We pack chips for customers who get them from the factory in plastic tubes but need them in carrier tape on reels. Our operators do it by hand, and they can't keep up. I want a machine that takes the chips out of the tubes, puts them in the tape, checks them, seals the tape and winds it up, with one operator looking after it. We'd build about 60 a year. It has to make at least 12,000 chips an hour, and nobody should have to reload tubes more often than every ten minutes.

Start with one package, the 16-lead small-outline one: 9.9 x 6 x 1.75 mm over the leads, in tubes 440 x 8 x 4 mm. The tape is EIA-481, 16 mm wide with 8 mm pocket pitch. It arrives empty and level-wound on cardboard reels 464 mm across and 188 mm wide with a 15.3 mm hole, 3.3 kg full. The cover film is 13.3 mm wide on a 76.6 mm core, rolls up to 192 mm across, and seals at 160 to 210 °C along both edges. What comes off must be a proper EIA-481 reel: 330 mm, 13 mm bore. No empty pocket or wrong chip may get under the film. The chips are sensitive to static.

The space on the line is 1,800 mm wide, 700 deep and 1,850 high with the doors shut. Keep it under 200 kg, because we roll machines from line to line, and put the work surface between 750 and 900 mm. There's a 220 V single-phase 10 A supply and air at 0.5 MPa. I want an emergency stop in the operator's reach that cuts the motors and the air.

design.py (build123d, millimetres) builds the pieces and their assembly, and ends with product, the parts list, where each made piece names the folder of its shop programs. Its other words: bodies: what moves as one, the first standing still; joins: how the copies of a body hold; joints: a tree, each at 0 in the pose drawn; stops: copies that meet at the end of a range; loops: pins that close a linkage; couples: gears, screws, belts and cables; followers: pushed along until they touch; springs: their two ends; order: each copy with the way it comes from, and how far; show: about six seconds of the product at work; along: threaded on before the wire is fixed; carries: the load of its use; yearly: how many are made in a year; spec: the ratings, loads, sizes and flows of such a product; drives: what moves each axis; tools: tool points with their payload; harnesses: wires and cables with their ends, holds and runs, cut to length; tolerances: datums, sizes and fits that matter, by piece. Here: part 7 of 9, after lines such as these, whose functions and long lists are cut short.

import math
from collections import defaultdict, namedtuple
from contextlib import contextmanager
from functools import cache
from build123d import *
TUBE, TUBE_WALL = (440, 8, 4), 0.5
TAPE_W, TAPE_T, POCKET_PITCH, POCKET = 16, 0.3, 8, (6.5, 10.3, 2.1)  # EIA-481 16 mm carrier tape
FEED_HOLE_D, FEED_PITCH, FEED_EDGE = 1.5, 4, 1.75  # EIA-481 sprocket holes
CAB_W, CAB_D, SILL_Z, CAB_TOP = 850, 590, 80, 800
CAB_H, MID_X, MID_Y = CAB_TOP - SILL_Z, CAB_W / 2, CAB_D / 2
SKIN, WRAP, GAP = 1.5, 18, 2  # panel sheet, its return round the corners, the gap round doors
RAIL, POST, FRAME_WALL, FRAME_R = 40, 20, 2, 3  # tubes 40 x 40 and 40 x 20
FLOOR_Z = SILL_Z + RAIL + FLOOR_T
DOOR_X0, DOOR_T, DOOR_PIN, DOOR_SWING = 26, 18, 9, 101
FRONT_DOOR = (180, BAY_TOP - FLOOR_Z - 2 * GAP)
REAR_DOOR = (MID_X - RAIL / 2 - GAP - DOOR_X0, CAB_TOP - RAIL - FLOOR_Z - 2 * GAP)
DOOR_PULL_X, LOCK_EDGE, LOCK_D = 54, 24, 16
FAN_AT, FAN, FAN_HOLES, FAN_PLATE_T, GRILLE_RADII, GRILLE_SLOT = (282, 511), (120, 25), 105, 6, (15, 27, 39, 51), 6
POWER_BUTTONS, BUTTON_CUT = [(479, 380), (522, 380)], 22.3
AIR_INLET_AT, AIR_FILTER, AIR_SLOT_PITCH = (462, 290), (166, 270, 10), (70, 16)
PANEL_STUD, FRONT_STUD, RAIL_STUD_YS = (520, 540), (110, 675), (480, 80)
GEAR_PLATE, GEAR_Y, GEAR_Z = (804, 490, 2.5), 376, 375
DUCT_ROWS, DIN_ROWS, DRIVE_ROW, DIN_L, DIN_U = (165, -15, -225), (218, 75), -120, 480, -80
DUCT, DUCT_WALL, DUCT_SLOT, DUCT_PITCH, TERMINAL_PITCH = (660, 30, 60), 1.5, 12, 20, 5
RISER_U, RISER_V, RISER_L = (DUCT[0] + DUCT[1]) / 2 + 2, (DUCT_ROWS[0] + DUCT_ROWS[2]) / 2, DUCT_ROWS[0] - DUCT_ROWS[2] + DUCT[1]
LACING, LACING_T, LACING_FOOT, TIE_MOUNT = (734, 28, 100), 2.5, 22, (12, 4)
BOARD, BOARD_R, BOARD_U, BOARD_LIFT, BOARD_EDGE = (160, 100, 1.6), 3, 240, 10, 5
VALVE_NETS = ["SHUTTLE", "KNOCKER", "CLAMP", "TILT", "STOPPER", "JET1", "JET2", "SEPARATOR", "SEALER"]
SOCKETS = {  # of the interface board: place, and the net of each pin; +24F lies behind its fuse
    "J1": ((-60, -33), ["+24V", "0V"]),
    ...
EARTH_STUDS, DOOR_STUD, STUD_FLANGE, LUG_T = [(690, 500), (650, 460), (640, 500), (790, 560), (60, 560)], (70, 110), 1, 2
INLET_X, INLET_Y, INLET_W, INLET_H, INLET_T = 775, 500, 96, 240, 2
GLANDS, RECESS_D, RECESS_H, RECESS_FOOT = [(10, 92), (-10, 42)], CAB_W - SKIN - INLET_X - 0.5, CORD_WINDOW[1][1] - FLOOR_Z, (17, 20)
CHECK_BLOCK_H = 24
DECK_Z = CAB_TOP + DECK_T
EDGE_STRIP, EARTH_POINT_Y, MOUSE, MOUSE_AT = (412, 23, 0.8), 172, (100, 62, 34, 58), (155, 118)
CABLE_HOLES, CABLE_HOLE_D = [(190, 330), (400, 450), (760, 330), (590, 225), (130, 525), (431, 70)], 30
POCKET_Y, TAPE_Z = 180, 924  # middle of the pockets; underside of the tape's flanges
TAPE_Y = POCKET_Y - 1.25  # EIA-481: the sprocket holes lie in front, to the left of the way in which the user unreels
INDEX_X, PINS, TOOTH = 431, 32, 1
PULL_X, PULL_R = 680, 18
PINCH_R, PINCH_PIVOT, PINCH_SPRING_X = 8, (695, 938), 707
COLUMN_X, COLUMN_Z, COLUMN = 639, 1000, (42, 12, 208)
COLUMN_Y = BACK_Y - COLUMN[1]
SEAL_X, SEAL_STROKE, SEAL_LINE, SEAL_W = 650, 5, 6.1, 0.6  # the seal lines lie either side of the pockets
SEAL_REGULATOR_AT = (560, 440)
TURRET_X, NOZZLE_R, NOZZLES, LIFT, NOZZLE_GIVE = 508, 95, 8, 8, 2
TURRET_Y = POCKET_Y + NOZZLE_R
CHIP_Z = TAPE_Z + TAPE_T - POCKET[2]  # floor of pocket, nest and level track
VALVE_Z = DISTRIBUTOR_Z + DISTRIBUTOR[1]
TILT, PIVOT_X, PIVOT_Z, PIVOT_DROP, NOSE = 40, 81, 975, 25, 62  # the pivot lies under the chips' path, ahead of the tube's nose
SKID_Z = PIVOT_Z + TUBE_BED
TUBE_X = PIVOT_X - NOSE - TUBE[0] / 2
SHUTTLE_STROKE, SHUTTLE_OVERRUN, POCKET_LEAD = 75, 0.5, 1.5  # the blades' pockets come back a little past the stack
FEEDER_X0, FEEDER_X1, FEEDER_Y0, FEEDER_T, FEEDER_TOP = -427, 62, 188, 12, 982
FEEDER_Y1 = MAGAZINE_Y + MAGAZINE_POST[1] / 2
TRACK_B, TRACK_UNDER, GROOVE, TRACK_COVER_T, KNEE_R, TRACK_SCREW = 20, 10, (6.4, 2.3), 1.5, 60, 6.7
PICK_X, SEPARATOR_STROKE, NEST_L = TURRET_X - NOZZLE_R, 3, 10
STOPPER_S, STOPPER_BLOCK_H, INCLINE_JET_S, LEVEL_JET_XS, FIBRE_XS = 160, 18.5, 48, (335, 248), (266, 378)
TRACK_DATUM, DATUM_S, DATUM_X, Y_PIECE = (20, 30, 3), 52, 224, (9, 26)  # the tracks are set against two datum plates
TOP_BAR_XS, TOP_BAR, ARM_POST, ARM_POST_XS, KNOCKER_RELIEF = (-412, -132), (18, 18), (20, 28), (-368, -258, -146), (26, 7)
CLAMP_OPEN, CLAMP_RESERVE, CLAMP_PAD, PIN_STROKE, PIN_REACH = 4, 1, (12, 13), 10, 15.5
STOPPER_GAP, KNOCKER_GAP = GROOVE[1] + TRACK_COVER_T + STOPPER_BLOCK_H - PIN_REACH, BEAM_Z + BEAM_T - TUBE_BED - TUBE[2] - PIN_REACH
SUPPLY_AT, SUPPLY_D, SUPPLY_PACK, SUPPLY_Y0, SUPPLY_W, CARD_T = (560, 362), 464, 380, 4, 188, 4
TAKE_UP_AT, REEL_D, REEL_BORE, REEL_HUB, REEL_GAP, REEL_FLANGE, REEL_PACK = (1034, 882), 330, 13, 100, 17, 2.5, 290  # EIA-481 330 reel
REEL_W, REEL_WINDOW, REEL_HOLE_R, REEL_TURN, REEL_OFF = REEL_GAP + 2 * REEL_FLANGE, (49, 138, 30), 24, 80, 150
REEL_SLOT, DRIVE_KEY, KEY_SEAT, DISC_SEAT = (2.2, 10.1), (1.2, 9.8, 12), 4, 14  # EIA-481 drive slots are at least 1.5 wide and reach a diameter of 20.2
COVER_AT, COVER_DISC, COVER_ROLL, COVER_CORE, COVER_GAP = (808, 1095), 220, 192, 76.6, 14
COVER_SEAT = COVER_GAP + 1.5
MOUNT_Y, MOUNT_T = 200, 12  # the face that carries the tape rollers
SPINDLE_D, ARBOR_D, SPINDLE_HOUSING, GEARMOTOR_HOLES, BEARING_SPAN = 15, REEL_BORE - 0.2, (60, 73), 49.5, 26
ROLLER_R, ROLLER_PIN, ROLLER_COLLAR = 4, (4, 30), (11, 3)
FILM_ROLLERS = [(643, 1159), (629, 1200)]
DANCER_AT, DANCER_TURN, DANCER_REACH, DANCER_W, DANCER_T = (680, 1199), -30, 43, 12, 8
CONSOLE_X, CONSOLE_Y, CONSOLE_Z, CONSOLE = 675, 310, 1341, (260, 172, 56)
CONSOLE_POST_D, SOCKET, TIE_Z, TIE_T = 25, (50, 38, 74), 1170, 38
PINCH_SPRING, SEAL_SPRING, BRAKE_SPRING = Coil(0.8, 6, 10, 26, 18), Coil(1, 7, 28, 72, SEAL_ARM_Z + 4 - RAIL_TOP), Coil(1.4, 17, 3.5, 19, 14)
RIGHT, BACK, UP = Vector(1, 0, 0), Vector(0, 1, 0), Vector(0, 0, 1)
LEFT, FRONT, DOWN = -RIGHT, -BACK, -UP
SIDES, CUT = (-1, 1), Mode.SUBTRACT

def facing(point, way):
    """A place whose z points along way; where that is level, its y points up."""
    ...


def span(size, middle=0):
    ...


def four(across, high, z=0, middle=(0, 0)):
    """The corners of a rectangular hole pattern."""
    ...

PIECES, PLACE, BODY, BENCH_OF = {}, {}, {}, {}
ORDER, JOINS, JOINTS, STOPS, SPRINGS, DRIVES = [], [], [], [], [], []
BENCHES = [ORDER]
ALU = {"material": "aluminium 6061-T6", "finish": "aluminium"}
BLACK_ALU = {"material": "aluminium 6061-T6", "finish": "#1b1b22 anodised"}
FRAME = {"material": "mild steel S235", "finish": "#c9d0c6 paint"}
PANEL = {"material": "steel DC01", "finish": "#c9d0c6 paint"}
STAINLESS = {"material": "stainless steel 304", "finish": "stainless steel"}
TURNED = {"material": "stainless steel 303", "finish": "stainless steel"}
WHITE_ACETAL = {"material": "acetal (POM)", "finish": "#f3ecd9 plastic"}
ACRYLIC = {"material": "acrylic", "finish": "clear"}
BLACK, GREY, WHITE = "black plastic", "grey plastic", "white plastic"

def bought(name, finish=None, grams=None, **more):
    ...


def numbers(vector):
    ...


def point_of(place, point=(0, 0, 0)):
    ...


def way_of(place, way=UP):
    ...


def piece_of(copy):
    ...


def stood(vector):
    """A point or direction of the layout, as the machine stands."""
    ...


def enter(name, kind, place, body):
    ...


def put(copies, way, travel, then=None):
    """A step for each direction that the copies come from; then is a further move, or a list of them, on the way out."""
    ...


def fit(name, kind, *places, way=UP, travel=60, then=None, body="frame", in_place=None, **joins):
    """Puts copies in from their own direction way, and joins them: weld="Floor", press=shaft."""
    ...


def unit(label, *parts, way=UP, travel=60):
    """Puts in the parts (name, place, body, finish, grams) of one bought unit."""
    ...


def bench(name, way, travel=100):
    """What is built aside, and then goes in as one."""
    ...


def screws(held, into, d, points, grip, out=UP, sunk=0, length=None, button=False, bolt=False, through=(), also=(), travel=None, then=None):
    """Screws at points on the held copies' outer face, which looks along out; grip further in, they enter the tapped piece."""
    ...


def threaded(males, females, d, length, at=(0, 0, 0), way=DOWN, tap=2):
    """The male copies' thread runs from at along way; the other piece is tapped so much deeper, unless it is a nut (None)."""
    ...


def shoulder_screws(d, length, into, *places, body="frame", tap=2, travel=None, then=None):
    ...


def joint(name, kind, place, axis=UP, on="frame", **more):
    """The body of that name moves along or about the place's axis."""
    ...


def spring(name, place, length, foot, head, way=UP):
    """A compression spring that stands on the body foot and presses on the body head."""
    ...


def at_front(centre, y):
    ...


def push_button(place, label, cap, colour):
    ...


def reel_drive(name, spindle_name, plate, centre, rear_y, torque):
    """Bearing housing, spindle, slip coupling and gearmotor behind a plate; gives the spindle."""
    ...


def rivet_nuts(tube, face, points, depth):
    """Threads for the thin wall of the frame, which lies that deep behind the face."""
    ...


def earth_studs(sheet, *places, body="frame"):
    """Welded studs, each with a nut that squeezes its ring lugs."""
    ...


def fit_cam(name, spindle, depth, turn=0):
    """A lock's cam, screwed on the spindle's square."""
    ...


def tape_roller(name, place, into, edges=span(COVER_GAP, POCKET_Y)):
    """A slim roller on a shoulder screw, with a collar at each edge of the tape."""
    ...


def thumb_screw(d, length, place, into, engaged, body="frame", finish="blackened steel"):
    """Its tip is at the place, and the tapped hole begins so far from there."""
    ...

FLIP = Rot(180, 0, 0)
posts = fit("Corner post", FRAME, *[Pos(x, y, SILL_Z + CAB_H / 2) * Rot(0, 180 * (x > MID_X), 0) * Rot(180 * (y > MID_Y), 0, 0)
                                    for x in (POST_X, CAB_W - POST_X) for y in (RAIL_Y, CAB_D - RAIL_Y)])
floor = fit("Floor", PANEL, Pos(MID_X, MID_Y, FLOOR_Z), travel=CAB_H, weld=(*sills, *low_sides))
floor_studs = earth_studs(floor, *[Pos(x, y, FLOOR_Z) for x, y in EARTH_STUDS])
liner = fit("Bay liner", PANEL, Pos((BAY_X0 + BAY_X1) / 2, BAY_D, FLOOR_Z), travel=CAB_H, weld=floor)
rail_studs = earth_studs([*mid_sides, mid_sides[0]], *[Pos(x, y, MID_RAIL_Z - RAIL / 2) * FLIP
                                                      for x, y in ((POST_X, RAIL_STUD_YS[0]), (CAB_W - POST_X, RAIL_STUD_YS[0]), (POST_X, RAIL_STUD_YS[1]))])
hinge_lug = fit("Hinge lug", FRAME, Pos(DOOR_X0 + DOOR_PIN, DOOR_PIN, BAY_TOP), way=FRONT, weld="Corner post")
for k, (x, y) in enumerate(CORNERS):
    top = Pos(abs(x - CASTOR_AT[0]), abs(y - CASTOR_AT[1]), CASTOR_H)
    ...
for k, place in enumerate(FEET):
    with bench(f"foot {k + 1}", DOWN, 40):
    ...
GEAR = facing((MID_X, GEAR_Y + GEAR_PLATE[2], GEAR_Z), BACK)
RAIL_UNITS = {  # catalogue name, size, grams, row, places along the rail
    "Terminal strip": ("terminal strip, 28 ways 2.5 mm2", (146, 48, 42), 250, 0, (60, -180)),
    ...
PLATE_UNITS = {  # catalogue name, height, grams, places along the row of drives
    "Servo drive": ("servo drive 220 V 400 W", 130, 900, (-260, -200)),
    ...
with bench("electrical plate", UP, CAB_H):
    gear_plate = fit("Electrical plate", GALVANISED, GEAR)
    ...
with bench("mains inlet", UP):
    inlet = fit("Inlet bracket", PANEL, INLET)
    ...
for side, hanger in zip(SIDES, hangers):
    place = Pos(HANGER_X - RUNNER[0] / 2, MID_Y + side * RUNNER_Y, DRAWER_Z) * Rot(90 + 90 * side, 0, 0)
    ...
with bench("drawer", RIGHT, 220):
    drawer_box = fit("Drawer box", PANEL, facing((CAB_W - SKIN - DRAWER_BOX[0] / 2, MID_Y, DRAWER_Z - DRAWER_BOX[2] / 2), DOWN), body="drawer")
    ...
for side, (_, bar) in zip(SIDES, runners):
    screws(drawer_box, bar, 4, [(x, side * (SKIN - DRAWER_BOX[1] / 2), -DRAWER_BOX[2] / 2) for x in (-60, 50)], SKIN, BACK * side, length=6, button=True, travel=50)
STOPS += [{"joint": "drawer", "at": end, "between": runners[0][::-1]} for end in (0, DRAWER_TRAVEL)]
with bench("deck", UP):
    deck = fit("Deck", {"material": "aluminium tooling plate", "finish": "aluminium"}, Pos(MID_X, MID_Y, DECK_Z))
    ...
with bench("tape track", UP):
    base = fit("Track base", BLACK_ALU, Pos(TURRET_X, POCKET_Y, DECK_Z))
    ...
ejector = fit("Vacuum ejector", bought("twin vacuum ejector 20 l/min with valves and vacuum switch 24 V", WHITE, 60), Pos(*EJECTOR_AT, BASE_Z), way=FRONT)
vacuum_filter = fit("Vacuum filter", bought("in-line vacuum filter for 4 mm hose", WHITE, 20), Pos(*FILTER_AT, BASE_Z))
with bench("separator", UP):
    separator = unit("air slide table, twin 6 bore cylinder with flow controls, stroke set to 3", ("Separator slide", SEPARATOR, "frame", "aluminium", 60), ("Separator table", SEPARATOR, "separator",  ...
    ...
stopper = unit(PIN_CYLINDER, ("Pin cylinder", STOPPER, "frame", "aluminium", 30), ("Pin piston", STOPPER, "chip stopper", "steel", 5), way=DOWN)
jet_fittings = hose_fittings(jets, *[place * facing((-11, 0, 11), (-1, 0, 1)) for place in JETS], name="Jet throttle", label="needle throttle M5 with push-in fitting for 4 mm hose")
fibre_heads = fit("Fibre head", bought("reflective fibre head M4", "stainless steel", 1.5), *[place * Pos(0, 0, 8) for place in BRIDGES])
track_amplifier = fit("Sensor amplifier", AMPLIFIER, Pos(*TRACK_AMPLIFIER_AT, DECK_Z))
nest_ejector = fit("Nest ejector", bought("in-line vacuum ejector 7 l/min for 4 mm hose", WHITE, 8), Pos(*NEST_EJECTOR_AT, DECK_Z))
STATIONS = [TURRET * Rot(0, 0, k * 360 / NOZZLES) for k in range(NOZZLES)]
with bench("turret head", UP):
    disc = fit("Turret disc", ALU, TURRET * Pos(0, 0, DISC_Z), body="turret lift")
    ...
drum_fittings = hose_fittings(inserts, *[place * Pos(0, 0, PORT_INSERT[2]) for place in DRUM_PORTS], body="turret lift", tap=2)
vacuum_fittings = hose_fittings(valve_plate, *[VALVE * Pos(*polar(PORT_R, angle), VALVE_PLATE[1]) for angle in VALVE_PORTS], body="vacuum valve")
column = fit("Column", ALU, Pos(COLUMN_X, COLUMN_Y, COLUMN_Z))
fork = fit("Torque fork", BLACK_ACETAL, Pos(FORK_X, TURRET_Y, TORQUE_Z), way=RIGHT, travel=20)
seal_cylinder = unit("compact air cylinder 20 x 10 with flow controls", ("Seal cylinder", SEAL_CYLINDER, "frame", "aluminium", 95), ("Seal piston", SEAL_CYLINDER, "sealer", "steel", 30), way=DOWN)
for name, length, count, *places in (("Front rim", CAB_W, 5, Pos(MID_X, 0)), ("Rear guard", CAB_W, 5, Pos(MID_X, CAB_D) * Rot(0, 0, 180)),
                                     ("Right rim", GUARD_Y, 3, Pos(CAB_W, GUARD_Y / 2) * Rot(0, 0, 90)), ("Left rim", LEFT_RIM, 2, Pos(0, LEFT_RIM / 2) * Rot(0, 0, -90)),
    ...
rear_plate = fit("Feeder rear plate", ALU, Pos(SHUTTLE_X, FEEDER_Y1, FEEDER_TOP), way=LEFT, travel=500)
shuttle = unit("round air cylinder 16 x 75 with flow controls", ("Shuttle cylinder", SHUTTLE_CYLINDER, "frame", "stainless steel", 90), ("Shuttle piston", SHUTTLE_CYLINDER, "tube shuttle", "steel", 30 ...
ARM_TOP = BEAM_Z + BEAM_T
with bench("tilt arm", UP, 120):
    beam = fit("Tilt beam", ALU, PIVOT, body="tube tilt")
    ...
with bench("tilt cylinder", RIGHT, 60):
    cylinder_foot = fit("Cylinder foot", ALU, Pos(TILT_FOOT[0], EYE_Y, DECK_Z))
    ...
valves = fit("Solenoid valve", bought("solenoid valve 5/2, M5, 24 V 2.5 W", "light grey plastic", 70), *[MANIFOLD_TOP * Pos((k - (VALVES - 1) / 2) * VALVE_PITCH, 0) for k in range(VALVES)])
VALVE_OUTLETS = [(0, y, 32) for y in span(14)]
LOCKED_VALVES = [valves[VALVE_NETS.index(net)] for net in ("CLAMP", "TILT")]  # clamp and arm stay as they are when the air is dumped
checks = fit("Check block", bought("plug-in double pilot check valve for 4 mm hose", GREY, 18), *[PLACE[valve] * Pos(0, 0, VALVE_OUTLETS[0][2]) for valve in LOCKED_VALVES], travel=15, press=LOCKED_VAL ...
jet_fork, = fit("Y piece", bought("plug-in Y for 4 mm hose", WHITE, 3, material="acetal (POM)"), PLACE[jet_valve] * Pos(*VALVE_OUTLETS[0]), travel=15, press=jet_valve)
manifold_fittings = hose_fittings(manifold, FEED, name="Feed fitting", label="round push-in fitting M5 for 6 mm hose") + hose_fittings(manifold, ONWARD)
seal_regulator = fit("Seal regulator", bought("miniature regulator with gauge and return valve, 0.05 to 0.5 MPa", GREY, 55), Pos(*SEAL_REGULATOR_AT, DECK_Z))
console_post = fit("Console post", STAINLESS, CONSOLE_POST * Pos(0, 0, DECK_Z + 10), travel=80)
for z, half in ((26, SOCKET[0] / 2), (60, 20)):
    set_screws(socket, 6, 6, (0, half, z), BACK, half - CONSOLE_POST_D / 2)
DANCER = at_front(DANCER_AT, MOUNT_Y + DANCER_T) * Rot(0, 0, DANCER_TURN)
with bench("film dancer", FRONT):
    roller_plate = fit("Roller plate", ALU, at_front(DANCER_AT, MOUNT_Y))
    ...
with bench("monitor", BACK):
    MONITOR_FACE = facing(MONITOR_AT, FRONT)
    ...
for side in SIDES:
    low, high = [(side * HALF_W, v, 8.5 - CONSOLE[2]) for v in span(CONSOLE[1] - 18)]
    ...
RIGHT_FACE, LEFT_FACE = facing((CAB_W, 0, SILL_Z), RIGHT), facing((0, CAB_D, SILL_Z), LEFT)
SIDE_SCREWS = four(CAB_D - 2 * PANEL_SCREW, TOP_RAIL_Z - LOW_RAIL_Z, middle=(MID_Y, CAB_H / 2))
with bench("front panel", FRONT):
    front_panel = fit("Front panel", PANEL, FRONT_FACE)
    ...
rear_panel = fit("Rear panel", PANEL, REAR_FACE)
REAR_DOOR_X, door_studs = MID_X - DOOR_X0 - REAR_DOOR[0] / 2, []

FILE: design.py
for name, piece, (width, height), x, y, turn, panel, lintel in (("front door", "Front door", FRONT_DOOR, DOOR_X0 + FRONT_DOOR[0] / 2, 0, 0, front_panel, hinge_lug),
                                                                ("right rear door", "Rear door", REAR_DOOR, MID_X + REAR_DOOR_X, CAB_D, 0, rear_panel, "Rivet nut"),
                                                                ("left rear door", "Rear door", REAR_DOOR, MID_X - REAR_DOOR_X, CAB_D, 180, rear_panel, "Rivet nut")):
    face = facing((x, y, FLOOR_Z + GAP + height / 2), BACK if y else FRONT) * Rot(0, 0, turn)
    pin_x, pin_y, _ = point_of(face, (DOOR_PIN - width / 2, 0, -DOOR_PIN))
    catch_x, catch_y, _ = point_of(face, (width / 2 - 40, 0, -DOOR_T))
    kind = ("Door switch", bought("magnet catch with two-channel safety reed switch 24 V", GREY, 20)) if y else ("Door catch", bought("magnet catch 40 N", GREY, 15))
    catch = fit(*kind, Pos(catch_x, catch_y, FLOOR_Z) * Rot(0, 0, 180 * bool(y)))
    screws(catch, floor, 3, [(side * 17, 7, 3) for side in SIDES], 3, length=8, also=["Sill rail"])
    fit("Door washer", bought("NYLON M6"), Pos(pin_x, pin_y, FLOOR_Z))
    top_pin = Pos(pin_x, pin_y, FLOOR_Z + height + 2 * GAP) * FLIP
    if y:
        rivet_nuts("Top rail", top_pin, [(0, 0, 0)], 0)
    with bench(name + " leaf", way_of(face), 60):
        door = fit(piece, PANEL, face, body=name)
        if y:
            door_studs += earth_studs(door, face * Pos(DOOR_STUD[0] - width / 2, (DOOR_STUD[1] - height / 2) * (-1 if turn else 1), -SKIN) * FLIP, body=name)
        else:
            fit("Recessed pull", PULL_KIND, face * Pos(DOOR_PULL_X, 0) * Rot(0, 0, 90), body=name, snap=door)
    inward = way_of(face, DOWN) * 42
    threaded(shoulder_screws(6, 4, floor, Pos(pin_x, pin_y, FLOOR_Z), travel=RECESS_H + 16 if y else 40, then=inward), "Sill rail", 5, 7)
    shoulder_screws(6, 4, lintel, top_pin, travel=40, then=inward)
    unlocked = {}
    if y:
        keyhole, lock = face * Pos(width / 2 - LOCK_EDGE, 0), name.replace("door", "lock")
        barrel, key = unit("quarter-turn lock 16 mm", ("Lock barrel", keyhole, name, "chrome", 25), ("Lock spindle", keyhole, lock, "chrome", 12))
        threaded([barrel], fit("Nut M16", {}, keyhole * Pos(0, 0, -SKIN) * FLIP, travel=70, body=name), 16, 4, (0, 0, -SKIN), tap=None)
        fit_cam("Lock cam", key, SKIN + POST)
        unlocked = {"after": {lock: 90}}
    joint(name, "hinge", face * Pos(DOOR_PIN - width / 2, 0, -DOOR_PIN), FRONT, range=[0, DOOR_SWING], **unlocked)
    if y:
        joint(lock, "hinge", keyhole, on=name, holds_by=[key, barrel])
    STOPS += [{"joint": name, "at": 0, "between": [door[0], catch[0]]}, {"joint": name, "at": DOOR_SWING, "between": [door[0], panel[0]]}]
with bench("right panel", RIGHT):
    right_panel = fit("Right panel", PANEL, RIGHT_FACE)
    right_stud, = earth_studs(right_panel, facing((CAB_W - SKIN, *PANEL_STUD), LEFT))
    fan_plate = fit("Fan plate", FRAME, facing((CAB_W - SKIN, *FAN_AT), LEFT), weld=right_panel)
    fan = fit("Cabinet fan", bought("fan 120 x 25, 24 V 5 W", BLACK, 160), PLACE[fan_plate[0]] * Pos(0, 0, FAN_PLATE_T))
    fan_guard = fit("Fan guard", bought("finger guard for a 120 fan", "zinc steel", 25), PLACE[fan[0]] * Pos(0, 0, FAN[1]))
    screws(fan_guard, fan_plate, 4, four(FAN_HOLES, FAN_HOLES, 1), FAN[1] + 1, length=30, through=fan)
    for spot, button in zip(POWER_BUTTONS, (("red push button 22 mm, two break contacts", "Red button", "#e77f78 plastic"), ("green push button 22 mm", "Green button", "#18a273 plastic"))):
        push_button(facing((CAB_W, *spot), RIGHT), *button)
with bench("left panel", LEFT):
    left_panel = fit("Left panel", PANEL, LEFT_FACE)
    left_stud, = earth_studs(left_panel, facing((SKIN, *PANEL_STUD), RIGHT))
    AIR_INLET = facing((SKIN, *AIR_INLET_AT), RIGHT)
    cassette, _ = unit("air filter G3 in a frame, 166 x 270", ("Filter cassette", AIR_INLET, "frame", BLACK, 110), ("Filter mat", AIR_INLET, "frame", "white felt", 15))
    screws(left_panel, cassette, 4, four(AIR_FILTER[0] - 12, AIR_FILTER[1] - 12, middle=(CAB_D - AIR_INLET_AT[0], AIR_INLET_AT[1] - SILL_Z)), SKIN, button=True)
screws(right_panel + left_panel, "Rivet nut", 5, SIDE_SCREWS, SKIN, button=True)

# ---- Reels and tapes
COVER, SUPPLY = at_front(COVER_AT, MOUNT_Y + 2), at_front(SUPPLY_AT, SUPPLY_Y0 + SUPPLY_W)
TAKE_UP = at_front(TAKE_UP_AT, TAPE_Y + REEL_W / 2) * Rot(0, 0, REEL_TURN)
cover_arm = fit("Cover arm", BLACK_ALU, COVER)
screws(cover_arm, column, 5, [(COLUMN_X + side * 11 - COVER_AT[0], 0, 0) for side in SIDES], COLUMN_Y - MOUNT_Y - 2, sunk=5.5)
cover_spindle = fit("Cover spindle", TURNED, COVER)
screws(cover_arm, cover_spindle, 6, [(0, 0, MOUNT_Y + 2 - COLUMN_Y)], COLUMN_Y - MOUNT_Y - 2, DOWN)
felt = fit("Brake felt", {"material": "felt", "finish": "grey felt"}, COVER * Pos(0, 0, 3), travel=70)
cover_hub = fit("Cover hub", WHITE_ACETAL, COVER * Pos(0, 0, 5), travel=70, body="cover reel")
fit("Rear cover disc", ACRYLIC, COVER * Pos(0, 0, 12), body="cover reel")
fit("Cover film roll", bought("heat-seal cover film 13.3 x 300 m on a 76.6 core", "#e6e4d2 plastic", 420, prop=True), at_front(COVER_AT, POCKET_Y + COVER_GAP / 2), body="cover reel")
fit("Front cover disc", ACRYLIC, COVER * Pos(0, 0, COVER_GAP + 15), body="cover reel")
threaded(cover_hub, fit("Cover nut", ALU, COVER * Pos(0, 0, COVER_GAP + 18), body="cover reel"), 30, 23.5, (0, 0, COVER_SEAT + 10), UP, tap=None)
fit("Thrust washer", bought("thrust washer 12 x 19 x 1", "bronze", 1.5), COVER * Pos(0, 0, COVER_GAP + 26), body="cover reel")
spring("Brake spring", COVER * Pos(0, 0, COVER_GAP + 27), BRAKE_SPRING.fitted, "cover reel", "frame")
threaded(cover_spindle, fit("Brake nut", ALU, COVER * Pos(0, 0, COVER_GAP + 27 + BRAKE_SPRING.fitted)), 8, 16, (0, 0, 67), tap=None)
joint("cover reel", "hinge", COVER, holds_by=[felt[0], cover_hub[0]])
for k, centre in enumerate(FILM_ROLLERS):
    tape_roller(f"film roller {k + 1}", at_front(centre, MOUNT_Y), roller_plate)
tape_roller("dancer roller", DANCER * Pos(DANCER_REACH, 0, DANCER_T - 0.1), dancer_arm)
take_up_spindle = reel_drive("take-up reel", "Take-up spindle", take_up_arm, TAKE_UP_AT, MOUNT_Y + MOUNT_T, 0.3)
drive_disc = fit("Drive disc", BLACK_ALU, TAKE_UP * Pos(0, 0, -7), body="take-up reel", press=take_up_spindle)
fit("Drive key", STAINLESS, TAKE_UP * Pos(0, 0, -KEY_SEAT), body="take-up reel", glue=drive_disc)
reel, _ = unit("reel 330 x 16, wound with filled tape", ("Take-up reel", TAKE_UP, "reel change", "#4d7396 plastic", 230), ("Wound tape pack", TAKE_UP, "reel change", "#1d292d plastic", 520))
reel_collar = fit("Reel collar", ALU, TAKE_UP * Pos(0, 0, REEL_W), body="reel collar")
collar_screw = thumb_screw(4, 10, TAKE_UP * facing((ARBOR_D / 2, 0, REEL_W + 7), RIGHT), reel_collar, 11 - ARBOR_D / 2, "reel collar")
joint("reel collar", "slide", TAKE_UP, on="take-up reel", range=[0, REEL_OFF], comes_out=True, holds_by=[collar_screw, take_up_spindle[0]])
joint("reel change", "slide", TAKE_UP, on="take-up reel", range=[0, REEL_OFF], comes_out=True, after={"reel collar": REEL_OFF})
STOPS += [{"joint": "reel change", "at": 0, "between": [reel, drive_disc[0]]}, {"joint": "reel collar", "at": 0, "between": ["Reel collar-1", reel]}]
unit("cardboard reel 464 with level-wound carrier tape", ("Supply reel", SUPPLY, "supply reel", "#a6946c paint", 900), ("Supply tape pack", SUPPLY, "supply reel", "#12181c plastic", 2400), travel=230)
fit("Supply hub disc", STAINLESS, SUPPLY * Pos(0, 0, SUPPLY_W), body="supply reel")
supply_collar = fit("Supply collar", BLACK_ALU, SUPPLY * Pos(0, 0, SUPPLY_W + 3), body="supply reel")
thumb_screw(4, 25, SUPPLY * facing((0, SPINDLE_D / 2, SUPPLY_W + 10), BACK), supply_collar, 11, "supply reel")
tape = fit("Carrier tape", bought("embossed carrier tape 16 x 8 pitch", BLACK, 12, material="PS", prop=True, flexible=True), Pos(TURRET_X, POCKET_Y, TAPE_Z), in_place="threaded")
CHIP_KIND = bought("chip SOP-16", BLACK, 0.15, prop=True)
fit("Chip", CHIP_KIND, *[Pos(TURRET_X + k * POCKET_PITCH, POCKET_Y, CHIP_Z) * Rot(0, 0, 90) for k in range(2, 7)], travel=5, then=FRONT * 60, rests=tape)
fit("Chip", CHIP_KIND, Pos(PICK_X, TURRET_Y, CHIP_Z), travel=5, then=FRONT * 30, body="separator", rests="Nest")
fit("Cover film", bought("heat-seal cover film 13.3", "clear", 1, material="PET", prop=True, flexible=True), Pos(SEAL_X, POCKET_Y, TAPE_Z), in_place="threaded")
fit("Chip tube", bought("antistatic tube for SOP-16", "clear", 7, material="PVC", prop=True), Pos(TUBE_X, TURRET_Y, SKID_Z), way=FRONT, travel=100, body="empty tube")
joint("empty tube", "slide", PLACE["Chip tube-1"], FRONT, on="tube tilt", range=[0, 100], loose=True)
mouse_pad = fit("Mouse pad", bought("mouse pad 170 x 125", "#3f86e0 plastic", 30), Pos(*MOUSE_AT, DECK_Z), rests=deck)
fit("Mouse", bought("cordless mouse", BLACK, 70), Pos(*MOUSE_AT, DECK_Z + 2) * Rot(0, 0, -60), rests=mouse_pad)


# ---------------------------------------------------------------- At work
def taping_cycle(count):
    """The turret dips while the sealer presses; then turret, tape and reels go on by one chip."""
    fed = math.degrees(count * POCKET_PITCH)
    advance = {"tape index": count * POCKET_PITCH / FEED_PITCH * 360 / PINS, "tape pull": fed / PULL_R, "pinch wheel": fed / PINCH_R,
               "take-up reel": -2 * fed / REEL_PACK, "cover reel": -2 * fed / COVER_ROLL, "supply reel": 2 * fed / SUPPLY_PACK,
               "dancer roller": fed / ROLLER_R, "film roller 1": -fed / ROLLER_R, "film roller 2": fed / ROLLER_R, "film dancer": 6}
    return [{"move": {"lift crank": 360 * count - 180, "sealer": SEAL_STROKE, "separator": 0, "film dancer": 0}, "seconds": 0.2},
            {"move": {"lift crank": 360 * count, "sealer": 0}, "seconds": 0.2},
            {"move": {"turret index": count * 360 / NOZZLES, "separator": -SEPARATOR_STROKE, **advance}, "seconds": 0.4}]


SHOW = [{"light": True, "seconds": 0.1},
        {"move": {"tube tilt": TILT, "chip stopper": STOPPER_GAP}, "seconds": 0.9},
        {"move": {"knocker": KNOCKER_GAP}, "seconds": 0.1},
        {"move": {"knocker": 0, "chip stopper": 0}, "seconds": 0.1},
        *[step for count in range(1, 5) for step in taping_cycle(count)],
        {"move": {"tube tilt": 0, "separator": 0}, "seconds": 0.9},
        {"move": {"tube clamp": -CLAMP_OPEN}, "seconds": 0.1},
        {"move": {"tube shuttle": SHUTTLE_STROKE, "empty tube": SHUTTLE_STROKE - TUBE[1] / 2}, "seconds": 0.5}]


# ---------------------------------------------------------------- Hoses, fibres and cables
HARNESSES = []
WHITE_HOSE, BLACK_HOSE = ({"kind": f"{colour} PU hose 4x2.5", "d": 4} for colour in ("white", "black"))
Spot = namedtuple("Spot", "name point")
STAND_OFF = {"ferrule": 5, "ring": 11, "pluggable": 10, "JST XH": 3, "JST VH": 5, "JST SM": 10, "IDC": 4.5, "M8": 30, "M12": 40, "D-sub": 34, "C13": 44, "HDMI": 30, "RJ45": 22, "USB-A": 30}
WIRE_COLOURS = {"PE": "green-yellow", "N": "blue", "0V": "black", "+24V": "red", "+24F": "red", "+24S": "red", "+24K": "red", "+24M": "red"}
CORE_COLOURS = "brown white green yellow grey pink violet orange white-green white-yellow white-grey white-pink".split()
TIE_STEPS = []
STRIP_WAYS, FIELD_W, MAINS_W, CONTROL_W, BUS_W, UNDER_Z, DIP_Z, DROP_Z = 28, 24, 18, 34, 48, CAB_TOP - 9, CAB_TOP - 30, 660
FEEDER_BACK, LEG_BACK = FEEDER_Y1 + FEEDER_T, FEEDER_Y1 + 2 * FEEDER_T


def port(copy, point, out=UP, by="fitting"):
    return {"on": copy, "by": by, "at": stood(point_of(PLACE[copy], point)), "out": stood(way_of(PLACE[copy], out))}


def mouth(fitting):
    return port(fitting, (0, 0, 15))


def valve_port(number, outlet=0):
    if valves[number] in LOCKED_VALVES:
        return port(checks[LOCKED_VALVES.index(valves[number])], (*VALVE_OUTLETS[outlet][:2], CHECK_BLOCK_H))
    return port(valves[number], VALVE_OUTLETS[outlet])


def outside(point, out):
    return {"by": "open", "at": stood(point), "out": stood(Vector(out).normalized())}


def line(name, kind, start, end, *run, **holds):
    run = [stood(item) if isinstance(item, (tuple, Vector)) else item for item in run]
    HARNESSES.append({"name": name, "ends": {"a": start, "b": end}, "holds": holds, "runs": [["a", *run, "b"]], "cables": [{**kind, "from": "a", "to": "b"}]})


def cut_length(corners, bend):
    """The length of a line through the corners, rounded to that radius where there is room."""
    legs = [b - a for a, b in zip(corners, corners[1:]) if (b - a).length > 0.1]
    length = sum(leg.length for leg in legs)
    for come, go in zip(legs, legs[1:]):
        half = math.radians(come.get_angle(go)) / 2
        if half > 0.01:
            length -= 2 * min(bend * math.tan(half), come.length, go.length) * (1 - half / math.tan(half))
    return round(length)


class Loom:
    """One harness. Its ends name the net of each pin, and its wires and cables join the pins of one net; "PE:2" is a second, separate wire of PE."""

    def __init__(self, name, across=6, bend=8, cover=None, **more):
        self.across, self.bend, self.cover, self.pins = across, bend, cover, {}
        self.ends, self.holds, self.runs, self.wires, self.cables = {}, {}, [], [], []
        HARNESSES.append({"name": name, "ends": self.ends, "holds": self.holds, "runs": self.runs, "wires": self.wires, "cables": self.cables, **more})

    def end(self, name, copy, point, out, by, nets="", row=None, **more):
        self.ends[name] = {**port(copy, point, out, by), **({"row": stood(way_of(PLACE[copy], row))} if row else {}), **more}
        marks = [word.rpartition("=") for word in nets.split()]
        self.pins[name] = {net: mark or str(k + 1) for k, (mark, _, net) in enumerate(marks)}
        return Spot(name, point_of(PLACE[copy], Vector(point) + Vector(out).normalized() * next((length for kind, length in STAND_OFF.items() if by.startswith(kind)), 0)))

    def socket(self, reference, high=21, **more):
        place, nets = SOCKETS[reference]
        self.ends[reference] = {"board": "Interface board-1", "ref": reference, **more}
        self.pins[reference] = {net: str(k + 1) for k, net in enumerate(nets)}
        return Spot(reference, point_of(BOARD_AT, (*place, high)))

    def field(self, name):
        """An end on the upper side of a terminal strip."""
        copy, groups = next(item for item in STRIPS.items() if name in item[1])
        first = sum(len(nets.split()) for nets in list(groups.values())[:list(groups).index(name)])
        marks = [f"{first + k + 1}={net}" for k, net in enumerate(groups[name].split())]
        return self.end(name, copy, ((first + (len(marks) - STRIP_WAYS) / 2) * TERMINAL_PITCH, 24, FIELD_W - 7.5), BACK, "ferrule", " ".join(marks), RIGHT, pitch=TERMINAL_PITCH, fitted_in_place=True)

    def lug(self, name, copy, out, nets="PE", z=STUD_FLANGE, **more):
        return self.end(name, copy, (0, 0, z), way_of(PLACE[copy].inverse(), out), "ring M5", nets, UP, **more)

    def hold(self, point, along, **how):
        """A tie or gland; without one, a place where the loom forks."""
        name = f"{next(iter(how), 'fork')} {len(self.holds) + 1}"
        self.holds[name] = {**how, "at": stood(point), "along": stood(along)}
        return Spot(name, Vector(point))

    def tie(self, on, foot, out, along):
        """A tie on a self-adhesive mount, which sticks at foot on a face that looks along out."""
        mount = enter("Tie mount", bought("self-adhesive cable tie mount 24 x 12", BLACK, 0.6, material="PA6"), Plane(foot, x_dir=along, z_dir=out).location, BODY[on[0]])
        JOINS.append([mount, on[0], "glue"])
        BENCHES.append(TIE_STEPS if BENCH_OF[on[0]] is ORDER else BENCH_OF[on[0]])
        put([mount], UP, 20, LEFT * CAB_W if on in (floor, liner) else None)
        BENCHES.pop()
        return self.hold(Vector(foot) + out * (TIE_MOUNT[1] + self.across / 2), along, tie=mount)

    def under_deck(self, x, y, along=LEFT):
        return self.tie(deck, (x, y, CAB_TOP), DOWN, along)

    def laced(self, u):
        return self.hold(on_plate(DUCT_PITCH * round(u / DUCT_PITCH), DUCT_ROWS[0], LACING[2] + LACING_T + self.across / 2), DOWN, tie=lacing_bar[0])

    def run(self, *via, bend=None, **more):
        """From spot to spot: dressed along the points between them, or hanging free where a length is given."""
        hanging, items, corners = any(isinstance(item, int) for item in via), [via[0].name], [via[0].point]
        for item in via[1:]:
            if isinstance(item, int):
                items.append(item)
            elif isinstance(item, Spot):
                length = [] if hanging else [cut_length([*corners, item.point], bend or self.bend)]
                items, corners = [*items, *length, *map(stood, corners[1:]), item.name], [item.point]
            else:
                corners.append(Vector(item))
        self.runs.append({"via": items, **({} if hanging else {"dressed": True}), **more})

    def trunk(self, *via):
        self.run(*via, cover=self.cover)

    def comb(self, trunk, along, branches, lead=10, duct=None):
        """Branches that turn off a straight trunk, each at its first point."""
        corners = sorted({numbers(branch[0]) for branch in branches}, key=lambda corner: along.dot(Vector(corner)))
        for corner in corners:
            here = [branch for branch in branches if numbers(branch[0]) == corner]
            if corner != corners[-1] or len(here) > 1:
                fork = self.hold(Vector(corner) - along * lead, along)
                self.run(*trunk, fork, **({"in": duct} if duct and len(trunk) == 1 else {}))
                trunk = [fork]
            for branch in here:
                self.run(*trunk, *branch)

    def cable(self, kind, d, start, end, amps=0):
        """Its cores are the nets that both ends have; without any, it is ready-made."""
        first, second = self.pins[start.name], self.pins[end.name]
        shared = [(key.partition(":")[0], first[key], second.pop(key)) for key in list(second) if key in first]
        cores = [[net, a, b, WIRE_COLOURS.get(net, CORE_COLOURS[k % len(CORE_COLOURS)]), amps * (net != "PE")] for k, (net, a, b) in enumerate(shared)]
        self.cables.append({"kind": kind, "d": d, "from": start.name, "to": end.name, **({"cores": cores} if cores else {"amps": amps})})

    def wire(self, size, colour, amps, nets=None):
        """Single wires, chained from pin to pin, for those nets or for all that are left."""
        for key in nets.split() if nets else dict.fromkeys(key for pins in self.pins.values() for key in pins):
            net, chain = key.partition(":")[0], [f"{name}.{pins.pop(key)}" for name, pins in self.pins.items() if key in pins]
            self.wires += [[net, a, b, f"{size} {WIRE_COLOURS.get(net, colour)}", amps * (net != "PE")] for a, b in zip(chain, chain[1:])]


def on_plate(u, v, w):
    return point_of(GEAR, (u, v, w))


def over(spot, z):
    return spot.point.X, spot.point.Y, z


# ---- Vacuum
for k, (drum, stem) in enumerate(zip(drum_fittings, stem_fittings)):
    line(f"Nozzle hose {k + 1}", WHITE_HOSE, mouth(drum), port(stem, (0, 0, 13)), 92, point_of(STATIONS[k], (76, 0, VALVE_Z - 10)))
line("Ejector to filter", WHITE_HOSE, port(ejector[0], (18, -14, 19), FRONT), port(vacuum_filter[0], (26, 0, 19), RIGHT), 36)
line("Steady vacuum", WHITE_HOSE, port(vacuum_filter[0], (-26, 0, 19), LEFT), mouth(vacuum_fittings[0]), 575,
     (514, 138, 862), (545, 178, 872), (596, 236, 880), (634, 250, 950), (640, 252, 1050), (560, 268, 1115))
line("Switched vacuum", WHITE_HOSE, port(ejector[0], (-14, 18, 19), BACK), mouth(vacuum_fittings[1]), 470, (602, 236, 862), (642, 246, 945), (648, 246, 1050), (575, 255, 1108))

# ---- Air
LEFT_HOLE, *_, VALVE_HOLE, _ = [(x, y, DECK_Z - 10) for x, y in CABLE_HOLES]
line("Air hose", {"kind": "white PU hose 8x5", "d": 8}, port(regulator[0], (38, 0, 30), RIGHT), outside((915, 346, 165), (-3, 0, 1)), 250, (775, 342, 250), (850, 340, 190))
loom = Loom("Manifold air", 6)
source, sink = loom.end("regulator", regulator[0], (-38, 0, 30), LEFT, "fitting"), loom.end("manifold", manifold_fittings[0], (0, 0, 18), UP, "fitting")
ties = [loom.tie(gear_plate, (x, GEAR_Y, z), FRONT, along) for x, z, along in ((510, 295, LEFT), (380, 295, LEFT), (250, 295, LEFT), (190, 370, UP), (190, 480, UP), (190, 595, UP))]
loom.run(source, 140, ties[0], 131, ties[1], 131, ties[2], 110, ties[3], 111, ties[4], 117, ties[5],
         480, LEFT_HOLE, (185, 350, 875), (160, 400, 865), (100, 420, 836), sink)
loom.cable("black PU hose 6x4", 6, source, sink)
line("Ejector air", WHITE_HOSE, mouth(manifold_fittings[1]), port(ejector[0], (6, 18, 10), BACK), 445, (420, 425, 830), (480, 388, 830), (595, 372, 830), (615, 300, 830), (600, 230, 845))
loom = Loom("Incline and knee jets", 8)
tie = loom.tie(incline_stand, (222, TURRET_Y + TRACK_B / 2, 896), BACK, DOWN)

for k, (fitting, loop) in enumerate(zip(jet_fittings[::2], ((280, (135, 280, 1035), (175, 286, 1056), (222, 296, 1015)), (215, (200, 277, 990), (222, 290, 1015), (240, 305, 980))))):
    jet, outlet = loom.end(f"jet {k + 1}", fitting, (0, 0, 22), UP, "fitting"), loom.end(f"outlet {k + 1}", jet_fork, (span(Y_PIECE[0])[k], 0, Y_PIECE[1]), UP, "fitting")
    loom.run(jet, *loop, tie)
    loom.run(tie, 265 + 5 * k, (226, 320, 862), (250, 415, 935), outlet)
    loom.cable(start=jet, end=outlet, **BLACK_HOSE)
line("Level jet", WHITE_HOSE, port(jet_fittings[1], (0, 0, 22)), valve_port(6), 232, (286, 300, 968), (278, 400, 935))
# The level jet's valve feeds the nest's ejector while the jet is off, so the nest lets go as the nozzle picks.
line("Nest ejector air", WHITE_HOSE, port(nest_ejector[0], (-24, 0, 12), LEFT), valve_port(6, 1), 225, (335, 395, 860), (295, 450, 925))
line("Nest vacuum", WHITE_HOSE, port(nest_ejector[0], (24, 0, 12), RIGHT), port(nest_fitting[0], (0, 0, 13)), 145, (447, 362, 865), (428, 335, 905))
ROUND_PIVOT = [(35, 248, 1030), (50, 246, 950), (80, 280, 900), (158, 400, 915)]
CYLINDER_LINES = (  # cylinder, valve, how far its ports stand out, their places along it, the two hoses' lengths, their way
    ("Clamp", clamp, 2, 30, (-14, -42), (445, 465), [*[(x + 9, y, z) for x, y, z in ROUND_PIVOT[:-1]], (167, 400, 935)]),
    ("Tilt", tilt_cylinder, 3, 28, (78, 22), (365, 390), [(262, 262, 868), (235, 395, 938)]),
    ("Stopper", stopper, 4, 23, (-10, -26), (290, 300), [(130, 310, 995), (215, 410, 930)]))


def hose_pair(name, kinds, starts, valve, lengths, points):
    for k, (kind, start, length) in enumerate(zip(kinds, starts, lengths)):
        line(f"{name} hose {k + 1}", kind, start, valve_port(valve, k), length, *[tuple(value + 4 * k for value in point) for point in points])


def tied_hoses(loom, cylinder, valve, ports, from_cylinder, to_valve):
    for k, (place, first, last) in enumerate(zip(ports, from_cylinder, to_valve)):
        start, end = loom.end(f"cylinder {k + 1}", cylinder[0], *place, "fitting"), loom.end(f"valve {k + 1}", valves[valve], VALVE_OUTLETS[k], UP, "fitting")
        loom.run(start, *first)
        loom.run(*last, end)
        loom.cable(start=start, end=end, **BLACK_HOSE)


for name, cylinder, valve, reach, places, lengths, points in CYLINDER_LINES:
    hose_pair(name, (BLACK_HOSE, WHITE_HOSE if cylinder is clamp else BLACK_HOSE), [port(cylinder[0], (reach, 0, z), RIGHT) for z in places], valve, lengths, points)
hose_pair("Separator", [WHITE_HOSE] * 2, [port(separator[0], (x, 21, 7), BACK) for x in span(44)], 7, (210, 250), [(332, 410, 913)])
loom = Loom("Knocker hoses", 8)
ties = [loom.tie(top_bar, (x, TURRET_Y - TOP_BAR[0] / 2, PIVOT_Z + ARM_TOP + ARM_POST[1] + 7), FRONT, RIGHT) for x in (-255, -170, -85)]
loom.run(ties[0], 87, ties[1], 87, ties[2])
tied_hoses(loom, knocker, 1, [((23, 0, z), RIGHT) for z in (-10, -26)], [(100, (-305, 228, 1042), ties[0]), (92, (-305, 230, 1054), ties[0])],
           [(ties[-1], length, (-20, 248 - 4 * k, 1062), *ROUND_PIVOT) for k, length in enumerate((490, 500))])
loom = Loom("Shuttle hoses", 8)
ties = [loom.tie(rear_plate, (-70, FEEDER_BACK, 972), BACK, RIGHT), loom.tie(legs[1:], (35, LEG_BACK - FEEDER_T / 2, FEEDER_TOP), UP, RIGHT)]
loom.run(ties[0], 108, ties[1])
tied_hoses(loom, shuttle, 0, [((26, 0, z), RIGHT) for z in (-8, -SHUTTLE_STROKE - 34)], [(118, ties[0]), (168, ties[0])], [(ties[1], length, (140, 435, 965)) for length in (210, 220)])
loom = Loom("Sealer hoses", 8)
ties = [loom.tie(deck, (x, 410, DECK_Z), UP, LEFT) for x in (640, 480)]
lift, press = [loom.end(f"cylinder {k + 1}", seal_cylinder[0], (30, -14, z), FRONT, "fitting") for k, z in enumerate((-11, -28))]
outlets = [loom.end(f"valve {k + 1}", valves[VALVE_NETS.index("SEALER")], outlet, UP, "fitting") for k, outlet in enumerate(VALVE_OUTLETS)]
full, reduced = [loom.end(name, seal_regulator[0], (side * 20, 0, 8), RIGHT * side, "fitting") for name, side in zip(("regulator in", "regulator out"), SIDES)]
post_tie = loom.hold((CONSOLE_X + (CONSOLE_POST_D + loom.across) / 2, CONSOLE_Y, 1005), DOWN, tie=console_post[0])
for end, length in zip((lift, press), (140, 150)):
    loom.run(end, length, (688, 280, 1058), post_tie)
loom.run(post_tie, 255, (696, 320, 930), (716, 375, 865), ties[0])
for end, length in zip(outlets, (255, 265)):
    loom.run(ties[1], length, (400, 420, 880), (345, 442, 920), end)
loom.run(reduced, 72, ties[0])
loom.run(ties[0], 81, loom.tie(deck, (SEAL_REGULATOR_AT[0], 410, DECK_Z), UP, LEFT), 81, ties[1])
loom.run(full, 72, ties[1])
for start, end in ((lift, outlets[0]), (press, reduced), (full, outlets[1])):
    loom.cable(start=start, end=end, **BLACK_HOSE)
for k, (head, x) in enumerate(zip(fibre_heads, FIBRE_XS)):
    line(f"Track fibre {k + 1}", {"kind": "black plastic fibre", "d": 2.2}, port(head, (0, 0, 12), by="lead"), port(track_amplifier[0], (span(24)[k], 0, 26), by="lead"), 260, (x - 8, 315, 1000))

# ---- The circuit. L1 feeds the controls, L2 the motors and L3 the heaters; behind both contactors they are L21 and L31, and L32 lies behind the temperature limiter.
STRIPS = {
    "Terminal strip-1": {"to take-up": "REEL2 N:1 PE:1", "to sealer": "HEAT1 HEAT2 N:2 N:3 PE:2 PE:3 L1:4 N:4 L31 L32", "to deck": "PE:4",
                         "to supply motor": "REEL1 N:5 PE:5", "to monitor": "L1:6 N:6 PE:6", "to computer": "L1:7 N:7 PE:7", "to console box": "PE:8"},
    "Terminal strip-2": {"to fan and air": "+24V 0V:1 RUN 0V:2 AIR_OK", "to loop": "+24V:3 0V:3 +24V:4 0V:4 LOOP", "to controllers": "SSR1+ SSR1- SSR2+ SSR2- HOT 0V:6",
                         "to console": "S11 S13 S21 S23 LIGHT+ LIGHT-", "to film": "FILM 0V:5 SEALED 0V:7", "to tape end": "TAPE 0V:8"},
}
MAINS_TERMINALS = {  # mark=net, along the top and along the bottom; a comma parts those that go to different slots of the duct
    "Branch breaker-1": ("1=L", "2=L1"),
    "Branch breaker-2": ("1=L", "2=L2"),
    "Branch breaker-3": ("1=L", "2=L3"),
    "Contactor-1": ("1=L2 3=L3,", "2=L20 4=L30,"),
    "Contactor-2": ("1=L20 3=L30,", "2=L21 4=L31,"),
    "Servo drive-1": ("L=L21 N=N PE=PE:1", ""),
    "Servo drive-2": ("L=L21 N=N PE=PE:2", ""),
    "Earth bar-1": ("1=PE:1 2=PE:2, 3=PE:3 4=PE", ""),
    "Power supply-1": ("", "L=L1 N=N PE=PE:3"),
    "Motor relay-1": ("11=L21 14=REEL1", ""),
    "Motor relay-2": ("11=L21 14=REEL2", ""),
    "Solid state relay-1": ("1=L32 2=HEAT1", ""),
    "Solid state relay-2": ("1=L32 2=HEAT2", ""),
}
CONTROL_TERMINALS = {  # +24S is the supply's output, +24M lies behind both contactors and +24V behind the fourth breaker
    "Light dimmer-1": ("A=LIGHT+ K=LIGHT-", "P=+24V M=0V"),
    "Motor relay-2": ("", "A1=WIND2 A2=0V"),
    "Motor relay-1": ("", "A1=WIND1 A2=0V"),
    "Branch breaker-4": ("1=+24S", "2=+24V 2=+24V:contact"),
    "Power supply-1": ("P=+24S M1=0V M2=0V:steppers", ""),
    "Safety relay-1": ("A1=+24V A2=0V 14=RUN, S11=S11 S21=S21 S22=S22", "13=+24V:contact, S12=S12 S33=S33 S34=S34"),
    "Contactor-2": (", 5=+24K A1=RUN A2=0V", ", 6=+24M 21=S36 22=S34"),
    "Contactor-1": (", 5=+24S A1=RUN A2=0V", ", 6=+24K 21=S35 22=S36"),
    "Servo drive-1": ("", "B24=RUN B0=0V, PUL=PULSE1 DIR=DIR1 ALM=FAULT1 INP=THERE1 COM=0V:signals,"),
    "Servo drive-2": ("", "PUL=PULSE2 DIR=DIR2 ALM=FAULT2 INP=THERE2 COM=0V:signals"),
    "Stepper drive-1": ("P=+24M M=0V:steppers", "PUL=PULSE3 DIR=DIR3 COM=0V:signals"),
    "Stepper drive-2": ("P=+24M M=0V:steppers", "PUL=PULSE4 DIR=DIR4 ALM=FAULT4 INP=THERE4 COM=0V:signals"),
    "Solid state relay-1": ("", "3=SSR1+ 4=SSR1-"),
    "Solid state relay-2": ("", "3=SSR2+ 4=SSR2-"),
    "Controller-1": ("", "Y0=PULSE1 Y1=PULSE2 Y2=PULSE3 Y3=PULSE4, Y4=DIR1 Y5=DIR2 Y6=DIR3 Y7=DIR4, Y30=WIND1 Y31=WIND2 COM=0V:signals,"
                         "X20=FAULT1 X21=FAULT2 X22=FAULT4 X23=AIR_OK, X24=RUN P=+24V M=0V, X25=LOOP X26=HOT X27=FILM X30=SEALED, X31=THERE1 X32=THERE2 X33=THERE4 X34=TAPE"),
}

def plate_loom(loom, terminals, strip, w, side, others=()):
    """Leads each terminal into the nearest duct, and the ducts into the riser on that side; gives the fork in the riser."""
    firsts = {}  # like terminals of a strip are bridged
    for k, net in enumerate(" ".join(STRIPS[strip].values()).split()):
        firsts.setdefault(net.partition(":")[0], k)
    under_strip = ",".join(" ".join(f"{k + 1}={net}" for net, k in firsts.items() if k // 4 == slot) for slot in range(STRIP_WAYS // 4))
    rows = defaultdict(list)
    for copy, edges in {**terminals, strip: ("", under_strip)}.items():
        u, v, foot = point_of(GEAR.inverse(), PLACE[copy].position)
        height = RAIL_UNITS[piece_of(copy)][1][1] if piece_of(copy) in RAIL_UNITS else PLATE_UNITS[piece_of(copy)][1]
        for up, edge, word in zip((1, -1), edges, ("top", "bottom")):
            groups, row = edge.split(","), min((row for row in DUCT_ROWS if (row - v) * up > 0), key=lambda row: abs(row - v), default=None)
            for k, nets in enumerate(groups):
                if nets.strip():
                    aside = (k - (len(groups) - 1) / 2) * DUCT_PITCH
                    end = loom.end(f"{copy} {word} {k + 1}", copy, (aside, up * height / 2, w - foot), BACK * up, "ferrule", nets, RIGHT, pitch=TERMINAL_PITCH)
                    rows[row].append((on_plate(u + aside, row, w), end))
    for row, branch in others:
        rows[DUCT_ROWS[row]].append(branch)
    fork = loom.hold(on_plate(side * RISER_U, DUCT_ROWS[1] - 30, w), UP)
    for row, branches in rows.items():
        loom.comb([fork, on_plate(side * RISER_U, row, w)], RIGHT * side, branches, duct=ducts[DUCT_ROWS.index(row)])
    return fork


# ---- Mains inlet and earthing
loom = Loom("Mains cord")
gland = loom.hold(point_of(PLACE[glands[0]], (0, 0, 10)), RIGHT, by=glands[0])
_, y, z = gland.point
loom.ends.update({"wall": outside((890, 515, 135), (-2, 0, 3)), "jacket": {"by": "strip", "at": stood((745, y, z)), "along": stood(LEFT)}})
loom.pins.update({name: {"L": "1", "N": "2", "PE": "3"} for name in loom.ends})
wall, jacket = Spot("wall", None), Spot("jacket", Vector(745, y, z))
feed = loom.end("breaker", breaker[0], (0, 35, 25), BACK, "ferrule", "1=L 3=N", RIGHT, pitch=18)
loom.run(gland, 145, wall)
loom.run(gland, 40, jacket)
loom.run(jacket, (725, y, z), (725, 500, 378), over(feed, 378), feed, cover="sleeve")
loom.run(jacket, (725, y, z), (725, 535, 290), (750, 535, 290), (750, 535, 170), (725, 500, 150), (725, 500, FLOOR_Z + 2), loom.lug("stud", floor_studs[0], RIGHT))
loom.cable("3x1.5 cable", 8.5, jacket, wall, 7)
loom.wire("1.5 mm2", "brown", 7)
line("Earth cord", {"kind": "1x10 cable", "d": 8.5, "amps": 0}, port(floor_studs[1], (0, 0, STUD_FLANGE), (1, 0, 0.4), "ring M5"), outside((893, 490, 141), LEFT), 140, "gland", 115,
     gland={"by": glands[1], "at": stood(point_of(PLACE[glands[1]], (0, 0, 10))), "along": stood(RIGHT)})

loom = Loom("Plate earth", 3.7)
bar = loom.end("bar", "Earth bar-1", (0, 0, 24), UP, "ferrule", "PE")
loom.run(loom.lug("stud", floor_studs[2], LEFT), loom.tie(floor, (575, 500, FLOOR_Z), UP, LEFT), (535, 500, FLOOR_Z + 6), (535, 440, bar.point.Z), bar)
loom.wire("2.5 mm2", "", 0)

loom = Loom("Deck earth")
strip = loom.field("to deck")
loom.run(loom.lug("screw", "Earth washer-1", RIGHT, "PE:4", -LUG_T / 2), (*over(strip, 0)[:1], DECK_EARTH.position.Y, CAB_TOP - 3), over(strip, DROP_Z), strip)
loom.wire("2.5 mm2", "", 0)

for name, stud, door_stud, inward in zip(("Right door earth", "Left door earth"), floor_studs[3:], door_studs, (LEFT, RIGHT)):
    loom = Loom(name)
    loom.run(loom.lug("floor", stud, inward), 175, PLACE[stud].position + inward * 50 + UP * 35, loom.lug("door", door_stud, DOWN, after=f"@{BODY[door_stud]} leaf"))
    loom.wire("2.5 mm2 flex", "", 0)

for side, stud, panel_stud, inward, out in zip(("left", "right", "front"), rail_studs, (left_stud, right_stud, front_stud), (RIGHT, LEFT, RIGHT), (FRONT, FRONT, LEFT)):
    loom = Loom(f"{side.title()} panel earth")
    slack = (175, (70, 75, 655)) if side == "front" else (190, PLACE[stud].position + inward * 45 + DOWN * 40)  # the front one stays above the door
    loom.run(loom.lug("frame", stud, inward), *slack, loom.lug("panel", panel_stud, out, after=f"@{side} panel"))
    loom.wire("2.5 mm2 flex", "", 0)

# ---- The plate, which is wired on the bench
loom = Loom("Mains loom", after=regulator[0])
load = loom.end("Main breaker-1", breaker[0], (0, -35, 25), FRONT, "ferrule", "2=L 4=N", RIGHT, pitch=18, after="@mains inlet")
entry = on_plate(-RISER_U, RISER_V - 5 * DUCT_PITCH, MAINS_W)
above = FLOOR_Z + RECESS_H + 7
loom.run(load, over(load, above), (load.point.X, INLET_Y - INLET_W / 2 - 10, above), (load.point.X, entry.Y, entry.Z), entry, plate_loom(loom, MAINS_TERMINALS, "Terminal strip-1", MAINS_W, -1), cover="sleeve")
loom.wire("1.5 mm2", "brown", 7, "L N PE")
loom.wire("1 mm2", "brown", 4, "L2 L21")
loom.wire("1 mm2", "brown", 1.5)

loom = Loom("Control loom", after=regulator[0])
supply = loom.socket("J1", 24)
u = BOARD_U + SOCKETS["J1"][0][0]
others = [(1, (on_plate(u, DUCT_ROWS[1], CONTROL_W), on_plate(u, 10, CONTROL_W), on_plate(u, 22, 48), supply.point + BACK * 14, supply))]
for copy, u, nets in (("Door switch-1", -60, "S14 S15 S24 S25"), ("Door switch-2", 60, "S15 S12 S25 S22")):
    switch = loom.end(copy, copy, (0, 14, 5), BACK, "lead", nets, after=copy)
    others.append((2, (on_plate(u, DUCT_ROWS[2], CONTROL_W), on_plate(u, switch.point.Z - GEAR_Z, CONTROL_W), switch)))
side_fork = loom.hold((CAB_W - 35, 455, 415), BACK)
others.append((1, (on_plate(35 - MID_X, DUCT_ROWS[1], CONTROL_W), on_plate(35 - MID_X, 415 - GEAR_Z, CONTROL_W), side_fork)))
for copy, nets in (("Red button body-1", "11=S13 12=S14 21=S23 22=S24"), ("Green button body-2", "3=S33 4=S35")):
    button = loom.end(copy, copy, (0, 10.5, -35), BACK, "ferrule", nets, RIGHT, pitch=4, after="@right panel")
    loom.run(side_fork, over(button, 415), button)
plate_loom(loom, CONTROL_TERMINALS, "Terminal strip-2", CONTROL_W, 1, others)
loom.wire("1.5 mm2", "", 7, "+24S +24K +24M 0V:steppers")
loom.wire("0.75 mm2", "white", 3, "+24V 0V +24V:contact RUN")
loom.wire("0.5 mm2", "white", 0.3, "S11 S12 S13 S14 S15 S21 S22 S23 S24 S25 S33 S34 S35 S36")
loom.wire("0.25 mm2", "grey", 0.1)

loom = Loom("Drive bus", 6, 18, after=regulator[0])  # RS-485: the controller reads the three absolute encoders before each start
stations = []
for k, copy in enumerate(("Controller-1", "Stepper drive-2", "Servo drive-2", "Servo drive-1")):
    nets = " ".join(f"A{link}=BUS+:{link} B{link}=BUS-:{link}" for link in (k, k + 1) if 1 <= link <= 3)
    stations.append(loom.end(copy, copy, (0, -PLATE_UNITS[piece_of(copy)][1] / 2, BUS_W), FRONT, "ferrule", nets, RIGHT, pitch=3.5))
loom.comb([stations[0], over(stations[0], GEAR_Z + DUCT_ROWS[2])], RIGHT, [(over(spot, GEAR_Z + DUCT_ROWS[2]), spot) for spot in stations[1:]], 26)
for start, end in zip(stations, stations[1:]):
    loom.cable("2x0.14 screened cable", 3.4, start, end, 0.01)

loom = Loom("Controller ribbon")
